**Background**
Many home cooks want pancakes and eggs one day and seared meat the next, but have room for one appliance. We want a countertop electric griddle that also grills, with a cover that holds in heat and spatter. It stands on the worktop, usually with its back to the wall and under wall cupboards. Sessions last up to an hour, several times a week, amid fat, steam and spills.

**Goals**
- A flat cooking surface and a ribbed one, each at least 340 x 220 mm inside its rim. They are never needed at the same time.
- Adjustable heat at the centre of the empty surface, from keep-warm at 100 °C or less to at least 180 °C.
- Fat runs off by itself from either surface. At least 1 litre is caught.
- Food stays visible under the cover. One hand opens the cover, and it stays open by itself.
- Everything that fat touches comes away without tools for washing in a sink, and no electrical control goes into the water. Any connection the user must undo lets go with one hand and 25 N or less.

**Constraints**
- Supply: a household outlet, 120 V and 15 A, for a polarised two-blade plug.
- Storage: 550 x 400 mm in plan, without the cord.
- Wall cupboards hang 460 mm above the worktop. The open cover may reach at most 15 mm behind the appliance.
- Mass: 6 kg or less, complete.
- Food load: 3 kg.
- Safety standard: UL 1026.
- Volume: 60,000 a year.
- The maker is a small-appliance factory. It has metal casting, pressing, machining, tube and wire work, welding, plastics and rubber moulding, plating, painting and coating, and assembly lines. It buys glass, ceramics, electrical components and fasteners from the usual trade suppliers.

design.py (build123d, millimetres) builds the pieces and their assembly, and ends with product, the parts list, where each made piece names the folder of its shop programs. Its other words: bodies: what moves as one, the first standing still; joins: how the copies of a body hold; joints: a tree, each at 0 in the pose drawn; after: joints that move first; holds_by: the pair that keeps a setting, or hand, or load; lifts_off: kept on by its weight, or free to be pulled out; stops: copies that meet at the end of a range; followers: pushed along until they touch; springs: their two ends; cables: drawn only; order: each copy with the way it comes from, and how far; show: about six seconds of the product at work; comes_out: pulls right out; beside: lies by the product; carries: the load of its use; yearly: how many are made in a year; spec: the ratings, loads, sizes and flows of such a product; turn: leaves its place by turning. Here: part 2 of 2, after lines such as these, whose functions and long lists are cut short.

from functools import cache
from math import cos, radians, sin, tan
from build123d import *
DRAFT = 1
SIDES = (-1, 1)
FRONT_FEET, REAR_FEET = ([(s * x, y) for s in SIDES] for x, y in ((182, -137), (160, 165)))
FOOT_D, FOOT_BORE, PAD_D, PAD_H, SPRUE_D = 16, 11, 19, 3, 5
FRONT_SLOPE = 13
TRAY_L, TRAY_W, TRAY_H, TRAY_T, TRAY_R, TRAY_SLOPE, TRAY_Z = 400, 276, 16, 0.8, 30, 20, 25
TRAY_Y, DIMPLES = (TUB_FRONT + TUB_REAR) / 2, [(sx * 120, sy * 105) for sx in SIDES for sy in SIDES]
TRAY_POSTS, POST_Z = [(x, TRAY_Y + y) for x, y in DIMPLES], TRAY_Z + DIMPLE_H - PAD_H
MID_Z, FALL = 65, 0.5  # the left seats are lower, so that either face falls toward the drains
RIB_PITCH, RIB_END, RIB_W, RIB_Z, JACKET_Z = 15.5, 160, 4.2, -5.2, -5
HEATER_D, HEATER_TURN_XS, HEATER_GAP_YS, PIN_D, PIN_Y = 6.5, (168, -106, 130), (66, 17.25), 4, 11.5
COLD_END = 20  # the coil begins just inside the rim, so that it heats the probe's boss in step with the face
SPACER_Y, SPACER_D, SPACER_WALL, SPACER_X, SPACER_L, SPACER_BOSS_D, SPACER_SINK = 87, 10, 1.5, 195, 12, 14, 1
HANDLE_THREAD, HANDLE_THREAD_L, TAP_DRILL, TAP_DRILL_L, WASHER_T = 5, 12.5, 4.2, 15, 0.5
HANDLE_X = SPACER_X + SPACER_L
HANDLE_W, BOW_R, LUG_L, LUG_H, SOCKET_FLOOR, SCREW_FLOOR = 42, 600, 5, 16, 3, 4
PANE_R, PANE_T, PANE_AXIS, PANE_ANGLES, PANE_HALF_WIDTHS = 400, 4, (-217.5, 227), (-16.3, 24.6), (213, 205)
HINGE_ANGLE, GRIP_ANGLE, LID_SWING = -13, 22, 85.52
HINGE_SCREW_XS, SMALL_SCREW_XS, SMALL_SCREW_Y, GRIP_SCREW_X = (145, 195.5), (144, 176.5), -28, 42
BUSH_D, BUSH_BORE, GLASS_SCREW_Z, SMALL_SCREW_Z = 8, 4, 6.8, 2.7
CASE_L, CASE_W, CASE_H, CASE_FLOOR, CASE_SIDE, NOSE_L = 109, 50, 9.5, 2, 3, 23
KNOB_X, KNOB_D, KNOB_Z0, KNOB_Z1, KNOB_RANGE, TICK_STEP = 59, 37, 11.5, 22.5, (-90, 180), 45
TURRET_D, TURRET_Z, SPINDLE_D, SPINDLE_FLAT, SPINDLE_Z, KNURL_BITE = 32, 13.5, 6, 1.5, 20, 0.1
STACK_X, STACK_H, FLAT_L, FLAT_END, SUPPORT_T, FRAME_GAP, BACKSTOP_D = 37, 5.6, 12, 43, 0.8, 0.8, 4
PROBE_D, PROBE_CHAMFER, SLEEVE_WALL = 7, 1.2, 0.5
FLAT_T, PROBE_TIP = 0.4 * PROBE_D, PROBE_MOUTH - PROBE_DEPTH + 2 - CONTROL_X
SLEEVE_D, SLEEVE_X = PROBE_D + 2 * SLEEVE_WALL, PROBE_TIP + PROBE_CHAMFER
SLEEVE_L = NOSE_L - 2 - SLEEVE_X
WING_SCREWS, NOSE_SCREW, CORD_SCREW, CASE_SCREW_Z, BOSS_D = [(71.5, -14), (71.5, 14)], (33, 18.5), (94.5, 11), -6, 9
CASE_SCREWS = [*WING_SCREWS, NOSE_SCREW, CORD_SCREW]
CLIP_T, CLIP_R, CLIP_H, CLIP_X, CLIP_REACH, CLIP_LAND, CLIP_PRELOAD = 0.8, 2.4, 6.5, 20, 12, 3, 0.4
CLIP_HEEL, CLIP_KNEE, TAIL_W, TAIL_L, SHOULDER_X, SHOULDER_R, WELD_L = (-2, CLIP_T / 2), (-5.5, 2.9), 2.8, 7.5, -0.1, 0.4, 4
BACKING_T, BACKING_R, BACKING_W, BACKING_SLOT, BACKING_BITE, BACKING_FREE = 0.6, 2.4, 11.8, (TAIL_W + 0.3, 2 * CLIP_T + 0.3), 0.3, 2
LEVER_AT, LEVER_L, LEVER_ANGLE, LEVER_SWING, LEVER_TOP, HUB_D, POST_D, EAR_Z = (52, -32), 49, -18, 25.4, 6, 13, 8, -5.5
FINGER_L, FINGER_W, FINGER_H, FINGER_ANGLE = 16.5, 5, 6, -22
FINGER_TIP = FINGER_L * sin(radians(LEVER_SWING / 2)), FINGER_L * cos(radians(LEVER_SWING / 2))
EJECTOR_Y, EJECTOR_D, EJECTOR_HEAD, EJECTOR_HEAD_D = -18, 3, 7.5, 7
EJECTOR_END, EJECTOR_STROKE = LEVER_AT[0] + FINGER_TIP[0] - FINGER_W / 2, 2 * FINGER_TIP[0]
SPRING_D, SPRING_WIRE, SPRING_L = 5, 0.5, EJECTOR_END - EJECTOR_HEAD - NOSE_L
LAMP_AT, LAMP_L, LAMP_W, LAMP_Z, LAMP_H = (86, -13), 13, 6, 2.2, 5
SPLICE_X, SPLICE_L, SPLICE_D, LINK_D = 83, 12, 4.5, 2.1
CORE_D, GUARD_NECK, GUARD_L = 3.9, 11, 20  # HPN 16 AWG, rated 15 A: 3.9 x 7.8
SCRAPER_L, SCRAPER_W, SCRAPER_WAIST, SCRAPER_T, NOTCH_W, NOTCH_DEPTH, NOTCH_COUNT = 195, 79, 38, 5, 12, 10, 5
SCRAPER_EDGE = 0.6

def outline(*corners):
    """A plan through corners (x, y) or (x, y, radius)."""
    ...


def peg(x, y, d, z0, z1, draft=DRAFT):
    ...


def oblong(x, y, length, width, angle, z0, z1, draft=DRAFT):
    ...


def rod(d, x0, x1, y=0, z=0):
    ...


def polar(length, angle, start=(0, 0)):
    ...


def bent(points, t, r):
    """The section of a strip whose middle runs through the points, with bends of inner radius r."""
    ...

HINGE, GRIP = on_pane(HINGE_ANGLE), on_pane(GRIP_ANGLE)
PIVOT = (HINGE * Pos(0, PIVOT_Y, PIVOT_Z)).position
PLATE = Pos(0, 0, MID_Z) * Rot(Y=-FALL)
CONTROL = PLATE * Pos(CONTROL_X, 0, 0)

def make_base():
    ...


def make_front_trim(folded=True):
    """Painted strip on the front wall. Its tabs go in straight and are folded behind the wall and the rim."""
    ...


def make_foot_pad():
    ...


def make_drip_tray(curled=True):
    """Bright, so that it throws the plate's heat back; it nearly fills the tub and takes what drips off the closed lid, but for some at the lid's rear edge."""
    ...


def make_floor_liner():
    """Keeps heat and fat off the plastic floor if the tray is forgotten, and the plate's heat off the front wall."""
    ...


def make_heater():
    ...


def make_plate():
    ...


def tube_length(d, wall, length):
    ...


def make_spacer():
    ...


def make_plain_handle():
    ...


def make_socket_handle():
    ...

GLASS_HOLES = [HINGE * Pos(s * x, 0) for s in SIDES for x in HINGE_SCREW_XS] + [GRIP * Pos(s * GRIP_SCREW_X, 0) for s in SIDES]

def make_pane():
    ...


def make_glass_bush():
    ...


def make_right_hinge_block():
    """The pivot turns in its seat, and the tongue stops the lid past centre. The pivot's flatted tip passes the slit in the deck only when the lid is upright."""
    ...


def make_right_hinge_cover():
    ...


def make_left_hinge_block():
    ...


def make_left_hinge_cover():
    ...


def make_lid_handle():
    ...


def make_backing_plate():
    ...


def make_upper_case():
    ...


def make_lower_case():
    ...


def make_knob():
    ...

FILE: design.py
def make_release_lever():
    """About its pivot: the arm lies beside the case, the finger reaches in to the ejector."""
    with BuildPart() as lever:
        for z in (EAR_Z, 0, LEVER_TOP):
            e = abs(z) * tan(radians(DRAFT))
            r, tip = HUB_D / 2 - e, LEVER_L - e
            with BuildSketch(Plane.XY.offset(z)), Locations(Rot(Z=LEVER_ANGLE)):
                add(outline((-r, -r, r - 0.5), (4, -r, 15), (16, e - 2.3, 30), (tip - 11, e - 1.6, 25), (tip, e - 4, 1.6),
                            (tip + 1, 0.4 - e, 1.6), (tip - 11, 2.4 - e, 25), (16, 2 - e, 30), (4, r, 15), (-r, r, r - 0.5)))
        loft(ruled=True)
        with BuildSketch():
            with Locations(polar(FINGER_L / 2, 90 + FINGER_ANGLE)):
                SlotCenterToCenter(FINGER_L, FINGER_W, rotation=90 + FINGER_ANGLE)
            with Locations(FINGER_TIP):
                Circle(FINGER_W / 2)
        extrude(amount=FINGER_H / 2, both=True)
        fillet(lever.edges().group_by(Axis.Z)[-1], 1)
        add(peg(0, 0, POST_D + 0.3, EAR_Z, LEVER_TOP - 2, 0.5), mode=Mode.SUBTRACT)
        add(oblong(*polar(9.6, LEVER_ANGLE), 7, 2.8, LEVER_ANGLE, EAR_Z, LEVER_TOP - 2), mode=Mode.SUBTRACT)  # cored from below
    return lever.part


def make_ejector():
    with BuildPart() as ejector:
        add(rod(EJECTOR_D, 0.3, EJECTOR_END))
        add([rod(EJECTOR_HEAD_D, x, x + 2) for x in (EJECTOR_END - EJECTOR_HEAD, EJECTOR_END - 2)])  # the spring's seat and the finger's
    return ejector.part


def make_ejector_spring():
    return tube_length(SPRING_D, SPRING_WIRE, SPRING_L)


def make_probe():
    """The core that carries the plate's heat to the thermostat, which is screwed to its flat."""
    start = FLAT_END - FLAT_L
    with BuildPart() as probe:
        add(rod(PROBE_D, PROBE_TIP, start - 1.2 * PROBE_D))
        chamfer(probe.edges().sort_by(Axis.X)[0], PROBE_CHAMFER)
        with BuildSketch(Plane.YZ.offset(start - 1.2 * PROBE_D)):
            Circle(PROBE_D / 2)
        with BuildSketch(Plane.YZ.offset(start)) as flat:  # hammered flat
            SlotOverall(1.96 * PROBE_D, FLAT_T)
        loft()
        extrude(flat.sketch, FLAT_L)
        with Locations((STACK_X, 0)):
            Hole(1.6)
    return probe.part


def make_probe_sleeve():
    """The probe's sheath, swaged onto the core."""
    return tube_length(SLEEVE_D, SLEEVE_WALL, SLEEVE_L)


WING_X, WING_Y = WING_SCREWS[1]
SUPPORT = [(STACK_X - 6, -5, 3), (WING_X - 5, -5, 2), (WING_X - 5, -WING_Y - 5, 4), (WING_X + 5, -WING_Y - 5, 4)]
SUPPORT += [(x, -y, r) for x, y, r in reversed(SUPPORT)]
SUPPORT_HOLES = {**{at: 3.2 for at in [(STACK_X, 0), *WING_SCREWS]}, (KNOB_X, 0): BACKSTOP_D + 0.3}


def make_support():
    with BuildPart() as support:
        with BuildSketch():
            add(outline(*SUPPORT))
            for at, d in SUPPORT_HOLES.items():
                with Locations(at):
                    Circle(d / 2, mode=Mode.SUBTRACT)
        extrude(amount=SUPPORT_T)
    return support.part


def both_leaves(*leaf):
    return [(x, -y) for x, y in reversed(leaf)] + list(leaf)


WAIST = (PIN_D + CLIP_T) / 2 - CLIP_PRELOAD
CLIP_PATH = [(TAIL_L, CLIP_T / 2), CLIP_HEEL, CLIP_KNEE, (-CLIP_REACH, WAIST), (-CLIP_REACH - CLIP_LAND, WAIST), (-CLIP_REACH - CLIP_LAND - 2.4, WAIST + 0.9)]
BACKING_PATH = both_leaves((BACKING_T / 2, (BACKING_W - BACKING_T) / 2), (-9, BACKING_W / 2 - 0.9), (-CLIP_REACH - CLIP_LAND / 2, WAIST + (CLIP_T + BACKING_T) / 2 - BACKING_BITE))


def make_socket_contact():
    """A leaf, formed closer than the heater's pin; its land lies along it. Two make a socket: their tails pass the spring back to back and take the lead."""
    with BuildPart() as socket:
        with BuildSketch():
            add(bent(CLIP_PATH, CLIP_T, CLIP_R))
        extrude(amount=CLIP_H / 2, both=True)
        with BuildSketch(Plane.XZ):
            for s in SIDES:
                add(outline((SHOULDER_X, s * TAIL_W / 2, SHOULDER_R), (TAIL_L, s * TAIL_W / 2), (TAIL_L, s * CLIP_H), (SHOULDER_X, s * CLIP_H)))
        extrude(amount=CLIP_H, both=True, mode=Mode.SUBTRACT)
    return socket.part


def make_backing_spring():
    """Gives 13 of each leaf's 19 N, and keeps its force when hot. The tails pass through its web."""
    with BuildPart() as spring:
        with BuildSketch():
            add(bent(BACKING_PATH, BACKING_T, BACKING_R))
        extrude(amount=CLIP_H / 2, both=True)
        with BuildSketch(Plane.ZY):
            RectangleRounded(*BACKING_SLOT, BACKING_T / 2)
        extrude(amount=2 * BACKING_T, both=True, mode=Mode.SUBTRACT)
    return spring.part


def make_splice():
    """As crimped, with the conductors in it."""
    with BuildPart() as splice:
        add(rod(SPLICE_D, 0, SPLICE_L))
    return splice.part


TERMINAL_IN, TERMINAL_OUT = (KNOB_X + 21, 0, 4), (STACK_X, -10, 5)


def make_thermostat():
    z = FLAT_T / 2
    with BuildPart() as thermostat:
        with BuildSketch(Plane.XY.offset(z)), Locations((STACK_X, 0)):  # ceramic stack on a tapped rivet
            Circle(4)
        extrude(amount=STACK_H)
        with BuildSketch(Plane.XY.offset(z + FRAME_GAP)), Locations((STACK_X, 0)):  # frame round the bimetal and the contact leaves
            Rectangle(KNOB_X + 13 - STACK_X, 10, align=(Align.MIN, Align.CENTER))
        extrude(amount=STACK_H - FRAME_GAP)
        with BuildSketch(Plane.XY.offset(z + 5)), Locations((KNOB_X, 0)):
            Circle(4.5)
        extrude(amount=4)
        add(rod(4, KNOB_X + 12, TERMINAL_IN[0], z=TERMINAL_IN[2]))  # thermal fuse
        with Locations((STACK_X, TERMINAL_OUT[1] / 2 - 1, TERMINAL_OUT[2])):
            Box(4.8, -TERMINAL_OUT[1] - 2, 0.8)
        with Locations((STACK_X, 0)):
            Hole(1.5)
        with Locations((KNOB_X, 0, z + 9)):
            Hole(SPINDLE_D / 2 + 0.05, 6)
    return thermostat.part


def make_thermostat_spindle():
    with BuildPart() as spindle:
        with BuildSketch(Plane.XY.offset(FLAT_T / 2 + 3)):
            Circle(SPINDLE_D / 2)
        extrude(amount=TURRET_Z - FLAT_T / 2 - 3)
        with BuildSketch(Plane.XY.offset(TURRET_Z)):  # 18 teeth and a flat
            Polygon(*[polar(SPINDLE_D / 2 - 0.01 - 0.3 * (k % 2), 10 * k) for k in range(36)], align=None)
            split(bisect_by=Plane.YZ.offset(SPINDLE_FLAT), keep=Keep.BOTTOM)
        extrude(amount=SPINDLE_Z - TURRET_Z)
    return spindle.part


def make_lamp():
    with BuildPart() as lamp:
        with BuildSketch(Plane.XY.offset(LAMP_Z)):
            RectangleRounded(LAMP_L, LAMP_W, 1)
        extrude(amount=LAMP_H)
        add(oblong(0, 0, 10, 3, 0, LAMP_Z + LAMP_H, CASE_H + 0.3))
    return lamp.part


def cord_guard(length, d0, d1):
    """A ribbed sleeve along x round the two cores."""
    with BuildPart() as guard:
        add(rod(d1 - 2, 0, length))
        for k in range(4):
            x = k * (length - 3) / 3
            add(rod(d0 + (d1 - d0) * k / 3, x, x + 3))
        fillet(guard.edges().filter_by(GeomType.CIRCLE).filter_by(lambda e: e.radius > d1 / 2 - 0.1), 0.6)
    return guard.part


def make_strain_relief():
    """Moulded onto the cord; the case halves squeeze its neck."""
    with BuildPart() as relief:
        add([cord_guard(GUARD_L, 15.5, 11.5), rod(GUARD_NECK + 0.8, -CASE_SIDE - 1, 0)])
        with BuildSketch(Plane.YZ.offset(-CASE_SIDE - 0.4)):  # takes the cord's pull and twist
            RectangleRounded(16, 14.5, 1)
        extrude(amount=-4)
        with BuildSketch(Plane.YZ):
            SlotCenterToCenter(CORE_D, CORE_D, rotation=90)
        extrude(amount=GUARD_L, both=True, mode=Mode.SUBTRACT)
    return relief.part


BLADE_PITCH, BLADE_T, BLADE_L, PLUG_H, PLUG_L = 12.7, 1.5, 17, 23, 26  # NEMA 1-15P


def make_plug():
    """Its face at x = 0, the cord toward +x."""
    with BuildPart() as plug:
        for x0, x1, size0, size1 in ((0, 4, (16, PLUG_H), (16, PLUG_H)), (4, PLUG_L - 2, (13, 18), (11, 14)), (PLUG_L - 2, PLUG_L, (14, 19), (14, 19))):
            for x, size in ((x0, size0), (x1, size1)):
                with BuildSketch(Plane.YZ.offset(x)):
                    RectangleRounded(*size, 2.5)
            loft()
        for k in range(6):  # finger grips
            with Locations([(8 + 2.4 * k, s * (6.3 - 0.12 * k), 0) for s in SIDES]):
                Cylinder(0.6, 8)
        add(cord_guard(14, 12, 10.5).moved(Pos(PLUG_L, 0, 0)))
    return plug.part


def make_blade(width):
    with BuildPart() as blade:
        with BuildSketch():
            add(outline((0, -width / 2), (0, width / 2), (-BLADE_L, width / 2, 1.5), (-BLADE_L, -width / 2, 1.5)))
            with Locations((-11.8, 0)):
                Circle(1.6, mode=Mode.SUBTRACT)
        extrude(amount=BLADE_T / 2, both=True)
    return blade.part


def scraper_side():
    """All that lies above the scraper's underside, which rises to a bevel at each end."""
    x = SCRAPER_L / 2
    half = [(35, -SCRAPER_T), (x - 5, -2.2), (x, -SCRAPER_EDGE), (2 * x, -SCRAPER_EDGE), (2 * x, 50)]
    with BuildPart() as prism:
        with BuildSketch(Plane.XZ):
            Polygon(*half, *[(-u, v) for u, v in reversed(half)], align=None)
        extrude(amount=SCRAPER_W, both=True)
    return prism.part


def scraper_notches():
    with BuildSketch(Plane.XY.offset(-SCRAPER_EDGE)) as notches, Locations((-SCRAPER_L / 2, 0)), GridLocations(0, RIB_PITCH, 1, NOTCH_COUNT):
        SlotOverall(2 * NOTCH_DEPTH, NOTCH_W)
    return notches.sketch


def notch_rakes():
    """Under its edge each notch slopes back, so that it clears a rib when the scraper leans at 45 degrees."""
    return [Solid.extrude(face, (SCRAPER_T, 0, -SCRAPER_T)) for face in scraper_notches().faces()]


def make_scraper():
    """Its flat face at z = 0, thinning from below toward both ends."""
    x, y = SCRAPER_L / 2, SCRAPER_W / 2
    with BuildSketch() as plan:
        with BuildLine():
            for s in SIDES:
                Spline((-x, s * y), (-0.6 * x, s * 0.78 * y), (0, s * SCRAPER_WAIST / 2), (0.6 * x, s * 0.78 * y), (x, s * y), tangents=[(1, 0), (1, 0)])
                Line((s * x, -y), (s * x, y))
        make_face()
    with BuildPart() as scraper:
        extrude(plan.sketch, -SCRAPER_T, dir=(0, 0, 1))
        add(scraper_side(), mode=Mode.INTERSECT)
        extrude(scraper_notches(), SCRAPER_T, mode=Mode.SUBTRACT)
        add(notch_rakes(), mode=Mode.SUBTRACT)
        for at, half, depth in ((-76, 12.5, 0), (0, 6, 2.6), (76, 12.5, 0)):  # hollow between the two ribs
            with BuildSketch(Plane.YZ.offset(at)):
                Polygon((-half, -depth + 0.05), (half, -depth + 0.05), (half + 3.5, 3.5 - depth), (-half - 3.5, 3.5 - depth), align=None)
        loft(mode=Mode.SUBTRACT)
    return scraper.part


PLUG = Pos(325.5, -228.5, PLUG_H / 2) * Rot(Z=46)
CORD = [(350, -11, 62), (348, -31, 54), (331, -54, 45), (304, -81, 34), (272, -112, 20), (257, -134, 11), (258, -152, 5), (270, -167, 4), (290, -170, 4),
        (331, -146, 4), (372, -145, 4), (386, -135, 5), (369, -124, 9), (331, -143, 11), (307, -162, 11), (287, -174, 11), (271, -165, 12), (280, -147, 14),
        (305, -141, 17), (330, -140, 18), (352, -126, 16), (376, -110, 14), (396, -124, 12), (385, -159, 12)]

if __name__ == "__main__":
    def screw(d, length, head, height):
        """A pan-head screw with a cross recess."""
        with BuildPart() as part:
            Cylinder(head / 2, height, align=(Align.CENTER, Align.CENTER, Align.MIN))
            fillet(part.edges().sort_by(Axis.Z)[-1], height / 2.2)
            Cylinder(d / 2, length, align=(Align.CENTER, Align.CENTER, Align.MAX))
            with Locations((0, 0, height)), PolarLocations(0, 2, angular_range=180):
                Box(d, d / 4.5, height, mode=Mode.SUBTRACT)
        return part.part

    ends = [PLATE * Rot(Z=a) for a in (180, 0)]
    handles = [end * Plane.YZ.offset(HANDLE_X).location for end in ends]
    sockets = [CONTROL * Pos(CLIP_X, s * PIN_Y, 0) * Rot(X=90) for s in SIDES]
    foot_pad, spacer, bush, splice = make_foot_pad(), make_spacer(), make_glass_bush(), make_splice()
    socket, backing_spring = make_socket_contact(), make_backing_spring()

    handle_screw, glass_screw, hinge_screw, case_screw = screw(5, 25, 9.5, 3.7), screw(3.5, 19, 6.6, 2.9), screw(2.9, 9.5, 5.5, 2.4), screw(2.9, 13, 5.5, 2.4)
    handle_washer, stack_washer = tube_length(10, 2.35, WASHER_T), tube_length(7, 1.9, WASHER_T)
    assembly = Compound(children=[
        make_base(),  # Base-1
        make_front_trim(),  # Front trim-1
        make_floor_liner(),  # Floor liner-1
        *[Pos(x, y, 0) * foot_pad for x, y in FRONT_FEET + REAR_FEET],  # Foot pad
        *[Pos(x, y, POST_Z + PAD_H) * Rot(X=180) * foot_pad for x, y in TRAY_POSTS],  # Tray pad
        Pos(0, TRAY_Y, TRAY_Z) * make_drip_tray(),  # Drip tray-1
        PLATE * make_plate(),  # Plate-1
        PLATE * make_heater(),  # Heater-1
        *[end * Pos(SPACER_X, s * SPACER_Y, 0) * Rot(Y=90) * spacer for end in ends for s in SIDES],  # Spacer
        handles[0] * make_plain_handle(),  # Plain handle-1
        handles[1] * make_socket_handle(),  # Socket handle-1
        *[place * Pos(s * SPACER_Y, 0, SCREW_FLOOR) * handle_washer for place in handles for s in SIDES],  # Handle washer
        *[place * Pos(s * SPACER_Y, 0, SCREW_FLOOR + WASHER_T) * handle_screw for place in handles for s in SIDES],  # Handle screw
        make_pane(),  # Pane-1

        *[place * Pos(0, 0, -PANE_T) * bush for place in GLASS_HOLES],  # Glass bush
        HINGE * make_left_hinge_block(),  # Left hinge block-1
        HINGE * make_right_hinge_block(),  # Right hinge block-1
        HINGE * make_left_hinge_cover(),  # Left hinge cover-1
        HINGE * make_right_hinge_cover(),  # Right hinge cover-1
        GRIP * make_lid_handle(),  # Lid handle-1
        GRIP * make_backing_plate(),  # Backing plate-1
        *[place * Pos(0, 0, GLASS_SCREW_Z) * glass_screw for place in GLASS_HOLES],  # Glass screw
        *[HINGE * Pos(s * x, SMALL_SCREW_Y, SMALL_SCREW_Z) * hinge_screw for s in SIDES for x in SMALL_SCREW_XS],  # Hinge screw
        CONTROL * make_lower_case(),  # Lower case-1
        CONTROL * make_upper_case(),  # Upper case-1
        *[CONTROL * Pos(x, y, CASE_SCREW_Z) * Rot(X=180) * case_screw for x, y in CASE_SCREWS],  # Case screw
        CONTROL * make_probe(),  # Probe-1
        CONTROL * Pos(SLEEVE_X, 0, 0) * Rot(Y=90) * make_probe_sleeve(),  # Probe sleeve-1
        CONTROL * Pos(0, 0, -FLAT_T / 2 - SUPPORT_T) * make_support(),  # Support-1
        CONTROL * make_thermostat(),  # Thermostat-1
        CONTROL * Pos(KNOB_X, 0, 0) * make_thermostat_spindle(),  # Thermostat spindle-1
        CONTROL * Pos(STACK_X, 0, -FLAT_T / 2 - SUPPORT_T - WASHER_T) * Rot(X=180) * screw(3, 8, 5.6, 2.4),  # Stack screw-1
        CONTROL * Pos(STACK_X, 0, -FLAT_T / 2 - SUPPORT_T - WASHER_T) * stack_washer,  # Stack washer-1
        *[place * Rot(X=angle) * socket for place in sockets for angle in (0, 180)],  # Socket contact
        *[place * backing_spring for place in sockets],  # Backing spring
        *[CONTROL * Pos(SPLICE_X, 0, s * SPLICE_D / 2) * splice for s in SIDES],  # Splice
        CONTROL * Pos(*LAMP_AT) * make_lamp(),  # Lamp-1
        CONTROL * Pos(KNOB_X, 0, 0) * make_knob(),  # Knob-1
        CONTROL * Pos(*LEVER_AT) * make_release_lever(),  # Release lever-1
        CONTROL * Pos(0, EJECTOR_Y, 0) * make_ejector(),  # Ejector-1
        CONTROL * Pos(NOSE_L, EJECTOR_Y, 0) * Rot(Y=90) * make_ejector_spring(),  # Ejector spring-1
        CONTROL * Pos(CASE_L, 0, 0) * make_strain_relief(),  # Strain relief-1
        PLUG * make_plug(),  # Plug-1
        PLUG * Pos(0, 0, -BLADE_PITCH / 2) * make_blade(6.35),  # Live blade-1
        PLUG * Pos(0, 0, BLADE_PITCH / 2) * make_blade(7.9),  # Neutral blade-1
        Pos(99.3, -275, SCRAPER_T) * Rot(Z=17.2) * make_scraper(),  # Scraper-1
    ])


def copies(name, count):
    return [f"{name}-{k + 1}" for k in range(count)]


def made(material, finish, *names, **more):
    return {name: {"folder": name.lower().replace(" ", "_"), "material": material, "finish": finish, **more} for name in names}


def in_control(x, y, z=0):
    return list((CONTROL * Pos(x, y, z)).position)


def cable(d, finish, *stations):
    """Through stations (body, point), each heading from the one before to the one after."""
    points = [Vector(*p) for _, p in stations]
    ways = [(points[min(k + 1, len(points) - 1)] - points[max(k - 1, 0)]).normalized() for k in range(len(points))]
    return {"d": d, "finish": finish, "through": [[body, list(p), list(way)] for (body, _), p, way in zip(stations, points, ways)]}


def lead(*points):
    return [("control", in_control(*p)) for p in points]


def cord_core(side):
    """One core of the flat cord, from the plug to its splice in the cool end of the control."""
    z = side * CORE_D / 2
    loose = [*[tuple((PLUG * Pos(PLUG_L + x, 0, 0)).position) for x in (14, 22)], *reversed(CORD)]
    guard = [(CASE_L + x, 0, z) for x in (GUARD_L, GUARD_L - 8, 0, -CASE_SIDE - 5)]
    return cable(CORE_D, "black rubber", *[("frame", (x, y, h + z)) for x, y, h in loose], *lead(*guard, (SPLICE_X + SPLICE_L, 0, side * SPLICE_D / 2)))


def put(*names, way=(0, 0, 1), travel=40):
    return {"put": list(names), "from": list(way), "travel": travel}


LIVE_WELD, NEUTRAL_WELD = ([(CLIP_X + x, s * PIN_Y, -s * (CLIP_T + 0.5)) for x in (TAIL_L, TAIL_L - WELD_L)] for s in SIDES)  # each lead is lap welded along its tails
LIVE_SPLICE, NEUTRAL_SPLICE = (SPLICE_X, 0, SPLICE_D / 2), (SPLICE_X, 0, -SPLICE_D / 2)
HINGE_IN, GRIP_IN, UP = (Plane(frame).z_dir for frame in (HINGE, GRIP, PLATE))
ALONG = Plane(PLATE).x_dir
SPACERS, WASHERS, HANDLE_SCREWS = (copies(name, 4) for name in ("Spacer", "Handle washer", "Handle screw"))
BUSHES, GLASS_SCREWS = copies("Glass bush", 6), copies("Glass screw", 6)
BLOCKS, COVERS = ([f"{side} hinge {part}-1" for side in ("Left", "Right")] for part in ("block", "cover"))
SOCKETS, BACKINGS, SPLICES = copies("Socket contact", 4), copies("Backing spring", 2), copies("Splice", 2)
LEAF_PAIRS = SOCKETS[:2], SOCKETS[2:]
FOOT_PADS, TRAY_PADS, PLUG_PARTS = copies("Foot pad", 4), copies("Tray pad", 4), ["Plug-1", "Live blade-1", "Neutral blade-1"]
# The stack runs cooler than the plate: at 175 C the plate cycles about 210 C. Calibration on first samples lowers the top setting
THERMOSTAT = "adjustable bimetal thermostat 125 V 15 A, 70 to 175 C, with knurled friction spindle and thermal fuse"
CORD_SET = "cord set: polarised NEMA 1-15P plug 125 V 15 A on HPN 2 x 16 AWG"

product = {
    "name": "Reversible electric grill and griddle",
    "yearly": 60000,
    "pieces": {
        **made("PP-GF30", "#1d1e21 plastic", "Base"),  # heat-stabilised
        **made("steel DC01", "#b3281e paint", "Front trim", set=True),
        **made("silicone", "black rubber", "Foot pad", "Tray pad", folder="foot_pad"),
        **made("aluminium 3003-H14", "aluminium", "Drip tray", "Floor liner"),
        **made("aluminium A380", "#4a4b4d paint", "Plate"),  # the finish is PTFE, baked before the heater's ends are sealed
        **made("stainless steel 304", "stainless steel", "Spacer", "Probe sleeve", "Support"),
        **made("bakelite", "black plastic", "Plain handle", "Socket handle", "Lower case", "Upper case"),
        **made("PA6-GF30", "black plastic", "Left hinge block", "Right hinge block", "Left hinge cover", "Right hinge cover", "Lid handle", "Backing plate"),
        **made("PA6-GF30", "#2a2b2e plastic", "Scraper"),
        **made("PBT-GF30 V0", "black plastic", "Knob", "Release lever"),
        **made("PPS-GF40", "black plastic", "Ejector"),
        **made("silicone", "white rubber", "Glass bush"),
        **made("copper", "nickel", "Probe"),
        **made("phosphor bronze", "nickel", "Socket contact", flexible=True),
        **made("stainless spring steel 301", "stainless steel", "Backing spring", flexible=True),
        **made("stainless steel 304", "stainless steel", "Ejector spring"),
        "Heater": {"bought": f"tubular heating element 120 V 1800 W, no less than 8 ohms with tolerance included, 6.5 mm, with {COLD_END} mm cold ends, 4 mm contact pins and welded-on spacer studs, its ends sealed after casting", "material": "stainless steel 304", "finish": "stainless steel", "grams": 235},
        "Pane": {"bought": "curved tempered glass 4 mm, drilled, with ground edges", "material": "glass", "finish": "clear"},
        "Thermostat": {"bought": THERMOSTAT, "finish": "zinc steel", "grams": 14,
                       "threads": [{"male": False, "d": 3, "pitch": 0.5, "from": [STACK_X, 0, FLAT_T / 2], "to": [STACK_X, 0, FLAT_T / 2 + STACK_H]}]},
        "Thermostat spindle": {"bought": THERMOSTAT, "finish": "brass", "grams": 3},
        "Lamp": {"bought": "neon indicator lamp 120 V with resistor and lens", "finish": "#c9c4c0 plastic", "grams": 1},
        "Splice": {"bought": "crimp splice 16 AWG: tinned copper barrel in a 150 C sleeve", "material": "copper", "finish": "white plastic", "grams": 1},
        "Strain relief": {"bought": "cord grommet and strain relief, moulded onto HPN 2 x 16 AWG", "material": "rubber", "finish": "black rubber"},
        "Plug": {"bought": CORD_SET, "material": "PVC", "finish": "black plastic"},
        "Live blade": {"bought": CORD_SET, "material": "brass C260", "finish": "nickel"},
        "Neutral blade": {"bought": CORD_SET, "material": "brass C260", "finish": "nickel"},
        **{name: {"bought": size, "material": "stainless steel 304", "finish": "stainless steel"} for name, size in {
            "Handle screw": "ISO7045 M5x25", "Glass screw": "TAPPING 3.5x19", "Hinge screw": "TAPPING 2.9x9.5",
            "Case screw": "TAPPING 2.9x13", "Stack screw": "ISO7045 M3x8",
            "Handle washer": "DIN137 M5", "Stack washer": "DIN137 M3"}.items()},
    },
    "bodies": {
        "frame": ["Base-1", "Floor liner-1"],
        "plate": ["Plate-1", "Heater-1", "Plain handle-1", "Socket handle-1", *SPACERS, *WASHERS, *HANDLE_SCREWS],
        "lid": ["Pane-1", "Lid handle-1", "Backing plate-1", *BLOCKS, *COVERS, *BUSHES, *GLASS_SCREWS, *copies("Hinge screw", 4)],
        "control": ["Lower case-1", "Upper case-1", "Probe-1", "Probe sleeve-1", "Support-1", "Thermostat-1", "Stack screw-1", "Stack washer-1",
                    "Lamp-1", "Strain relief-1", "Ejector spring-1", *SOCKETS, *BACKINGS, *SPLICES, *copies("Case screw", 4)],
        "knob": ["Knob-1", "Thermostat spindle-1"],
        "lever": ["Release lever-1"],
        "ejector": ["Ejector-1"],
    },
    "joins": [
        ["Front trim-1", "Base-1", "stake"],
        *[[name, "Base-1", "press"] for name in FOOT_PADS + TRAY_PADS],
        *[["Drip tray-1", name, "rests"] for name in TRAY_PADS],
        ["Floor liner-1", "Base-1", "rests"],  # under the heads of the tray's pads
        ["Plate-1", "Heater-1", "overmould"],  # die cast round the heater
        ["Knob-1", "Thermostat spindle-1", "press"],
        ["Probe sleeve-1", "Probe-1", "crimp"],
        *[[*pair, "weld"] for pair in LEAF_PAIRS],  # resistance welded along the tails
        *[[spring, leaf, "clamp"] for spring, pair in zip(BACKINGS, LEAF_PAIRS) for leaf in pair],
        *[["Strain relief-1", half, "clamp"] for half in ("Lower case-1", "Upper case-1")],
    ],
    "joints": [
        # Open, its weight lies 13 mm behind the pivots and keeps it on its stop; only then does it lift out for washing
        {"name": "lid", "type": "turn-slide", "on": "frame", "moves": "lid", "at": list(PIVOT), "axis": [0, 0, 1], "about": [1, 0, 0],
         "range": {"slide": [0, 30], "turn": [0, LID_SWING]}, "comes_out": True, "lifts_off": True},
        # Once out, the plate is turned over about x by hand and laid back ribs up
        {"name": "plate", "type": "slide", "on": "frame", "moves": "plate", "at": [0, 0, MID_Z], "axis": [0, 0, 1], "range": [0, 60], "comes_out": True, "lifts_off": True},
        {"name": "control", "type": "slide", "on": "plate", "moves": "control", "at": in_control(0, 0), "axis": list(ALONG), "range": [0, 100], "comes_out": True, "holds_by": [SOCKETS[0], "Heater-1"]},
        {"name": "knob", "type": "hinge", "on": "control", "moves": "knob", "at": in_control(KNOB_X, 0), "axis": list(UP), "range": list(KNOB_RANGE), "holds_by": ["Thermostat-1", "Thermostat spindle-1"]},
        # The control needn't be drawn first: the ejector bears on the socket handle and pushes it out as the lever is squeezed
        {"name": "lever", "type": "hinge", "on": "control", "moves": "lever", "at": in_control(*LEVER_AT), "axis": list(UP), "range": [0, LEVER_SWING], "after": {"control": EJECTOR_STROKE}},
        {"name": "ejector", "type": "slide", "on": "control", "moves": "ejector", "at": in_control(0, EJECTOR_Y), "axis": list(-ALONG), "range": [0, EJECTOR_STROKE + 0.3]},
    ],
    "followers": [{"joint": "ejector", "between": ["Ejector-1", "Release lever-1"], "toward": -1}],
    "stops": [
        *[{"joint": f"lid.{move}", "at": 0, "between": [BLOCKS[1], "Base-1"]} for move in ("slide", "turn")],
        {"joint": "lid.turn", "at": LID_SWING, "between": ["Lid handle-1", "Front trim-1"]},
        {"joint": "plate", "at": 0, "between": ["Socket handle-1", "Base-1"]},
        {"joint": "control", "at": 0, "between": ["Lower case-1", "Socket handle-1"]},
        *[{"joint": "knob", "at": at, "between": ["Knob-1", "Upper case-1"]} for at in KNOB_RANGE],
        *[{"joint": "lever", "at": at, "between": ["Release lever-1", "Lower case-1"]} for at in (0, LEVER_SWING)],
    ],
    "springs": [{"copy": "Ejector spring-1", "from": ["control", in_control(NOSE_L, EJECTOR_Y)], "to": ["ejector", in_control(NOSE_L + SPRING_L, EJECTOR_Y)]}],
    "cables": [  # two poles and no earth core: the heater's oxide insulates the plate, and the thermostat's ceramic stack the probe
        cord_core(1),  # live
        cord_core(-1),  # neutral
        # From the splices on, the links are nickel-plated 16 AWG in PTFE, for 250 C
        cable(LINK_D, "white plastic", *lead(LIVE_SPLICE, TERMINAL_IN)),
        cable(LINK_D, "white plastic", *lead(TERMINAL_OUT, (35, -12, 3.5), (31, -PIN_Y, 1.6), *LIVE_WELD)),
        cable(LINK_D, "white plastic", *lead(NEUTRAL_SPLICE, (80, 3, -4), (76, 7, -6.2), (64, 7, -6.2), (45, 12, -4), (31, PIN_Y, -1.5), *NEUTRAL_WELD)),
        cable(1.2, "white plastic", *lead((LAMP_AT[0] - LAMP_L / 2, LAMP_AT[1] + 2, 5), (76, -8, 5), (68, -7.3, 5), (48, -9, 5), TERMINAL_OUT)),
        cable(1.2, "white plastic", *lead((LAMP_AT[0] - 4, LAMP_AT[1] + LAMP_W / 2, 5.5), (81.5, -6, 4), (81, -3.5, -1), NEUTRAL_SPLICE)),
        cable(1.4, "black plastic", *[("frame", (329 + k / 3, -143 + 6.5 * cos(radians(45 * k)), 11.5 + 10.8 * sin(radians(45 * k)))) for k in range(-2, 8)]),  # a twist tie round the hank, no conductor
    ],
    "order": [
        put("Base-1"),
        put(*FOOT_PADS, way=(0, 0, -1)),
        put("Front trim-1", way=(0, *polar(-1, -FRONT_SLOPE))),
        put("Floor liner-1", travel=100), put(*TRAY_PADS),
        put("Drip tray-1", travel=100),
        {"group": "plate", "steps": [
            put("Heater-1"), put("Plate-1"),  # the heater lies in the die and the plate is cast round it
            *[step for k, (s, handle) in enumerate(zip(SIDES, ("Plain handle-1", "Socket handle-1"))) for step in (
                put(*SPACERS[2 * k:2 * k + 2], way=s * ALONG), put(handle, way=s * ALONG),
                *[put(*names[2 * k:2 * k + 2], way=s * ALONG, travel=70) for names in (WASHERS, HANDLE_SCREWS)])]]},
        put("@plate", travel=80),
        {"group": "lid", "steps": [
            put("Pane-1"), put(*BUSHES[:4], way=HINGE_IN), put(*BUSHES[4:], way=GRIP_IN),
            put(*COVERS, way=-HINGE_IN), put(*BLOCKS, way=HINGE_IN), put(*GLASS_SCREWS[:4], *copies("Hinge screw", 4), way=HINGE_IN),
            put("Lid handle-1", way=-GRIP_IN), put("Backing plate-1", way=GRIP_IN), put(*GLASS_SCREWS[4:], way=GRIP_IN)]},
        put("@lid"),
        {"group": "sensor", "steps": [
            put("Probe-1"), put("Probe sleeve-1", way=-ALONG, travel=90), put("Support-1", way=-UP), put("Thermostat-1", "Thermostat spindle-1", way=UP),
            put("Stack washer-1", way=-UP), put("Stack screw-1", way=-UP)]},
        {"group": "ejector", "steps": [put("Ejector-1"), put("Ejector spring-1", way=-ALONG, travel=60)]},
        *[{"group": name, "steps": [put(lower), put(upper, way=UP), put(spring, way=ALONG)]}
          for name, (upper, lower), spring in zip(("live socket", "neutral socket"), LEAF_PAIRS, BACKINGS)],
        {"group": "control", "steps": [
            put("Lower case-1"),
            *[put(name, way=UP) for name in ("@sensor", "@live socket", "@neutral socket", "Lamp-1", *SPLICES, "Strain relief-1", "Release lever-1", "@ejector", "Upper case-1")],
            put(*copies("Case screw", 4), way=-UP), put("Knob-1", way=UP)]},
        put("@control", way=ALONG, travel=110),
        put(*PLUG_PARTS), put("Scraper-1"),
    ],
    "show": [
        {"move": {"knob": 135}, "seconds": 0.8}, {"light": True, "seconds": 0.3},
        {"move": {"lid.turn": LID_SWING}, "seconds": 1.4}, {"move": {"lid.turn": 0}, "seconds": 1.2},
        {"move": {"knob": KNOB_RANGE[0]}, "seconds": 0.8}, {"light": False, "seconds": 0.2},
        {"move": {"lever": LEVER_SWING, "control": EJECTOR_STROKE}, "seconds": 0.6}, {"move": {"lever": 0, "control": 70}, "seconds": 0.8},
    ],
    "carries": [{"on": ["Plate-1"], "newtons": 40}],
    "beside": ["Scraper-1"],
    "spec": {"volts": 120, "watts": 1800, "hot": {"Plate-1": 230, "Heater-1": 250},
             "work": [{"drive": "lever", "by": "hand", "out": "ejector", "travel": 7, "newtons": 30}]},
}
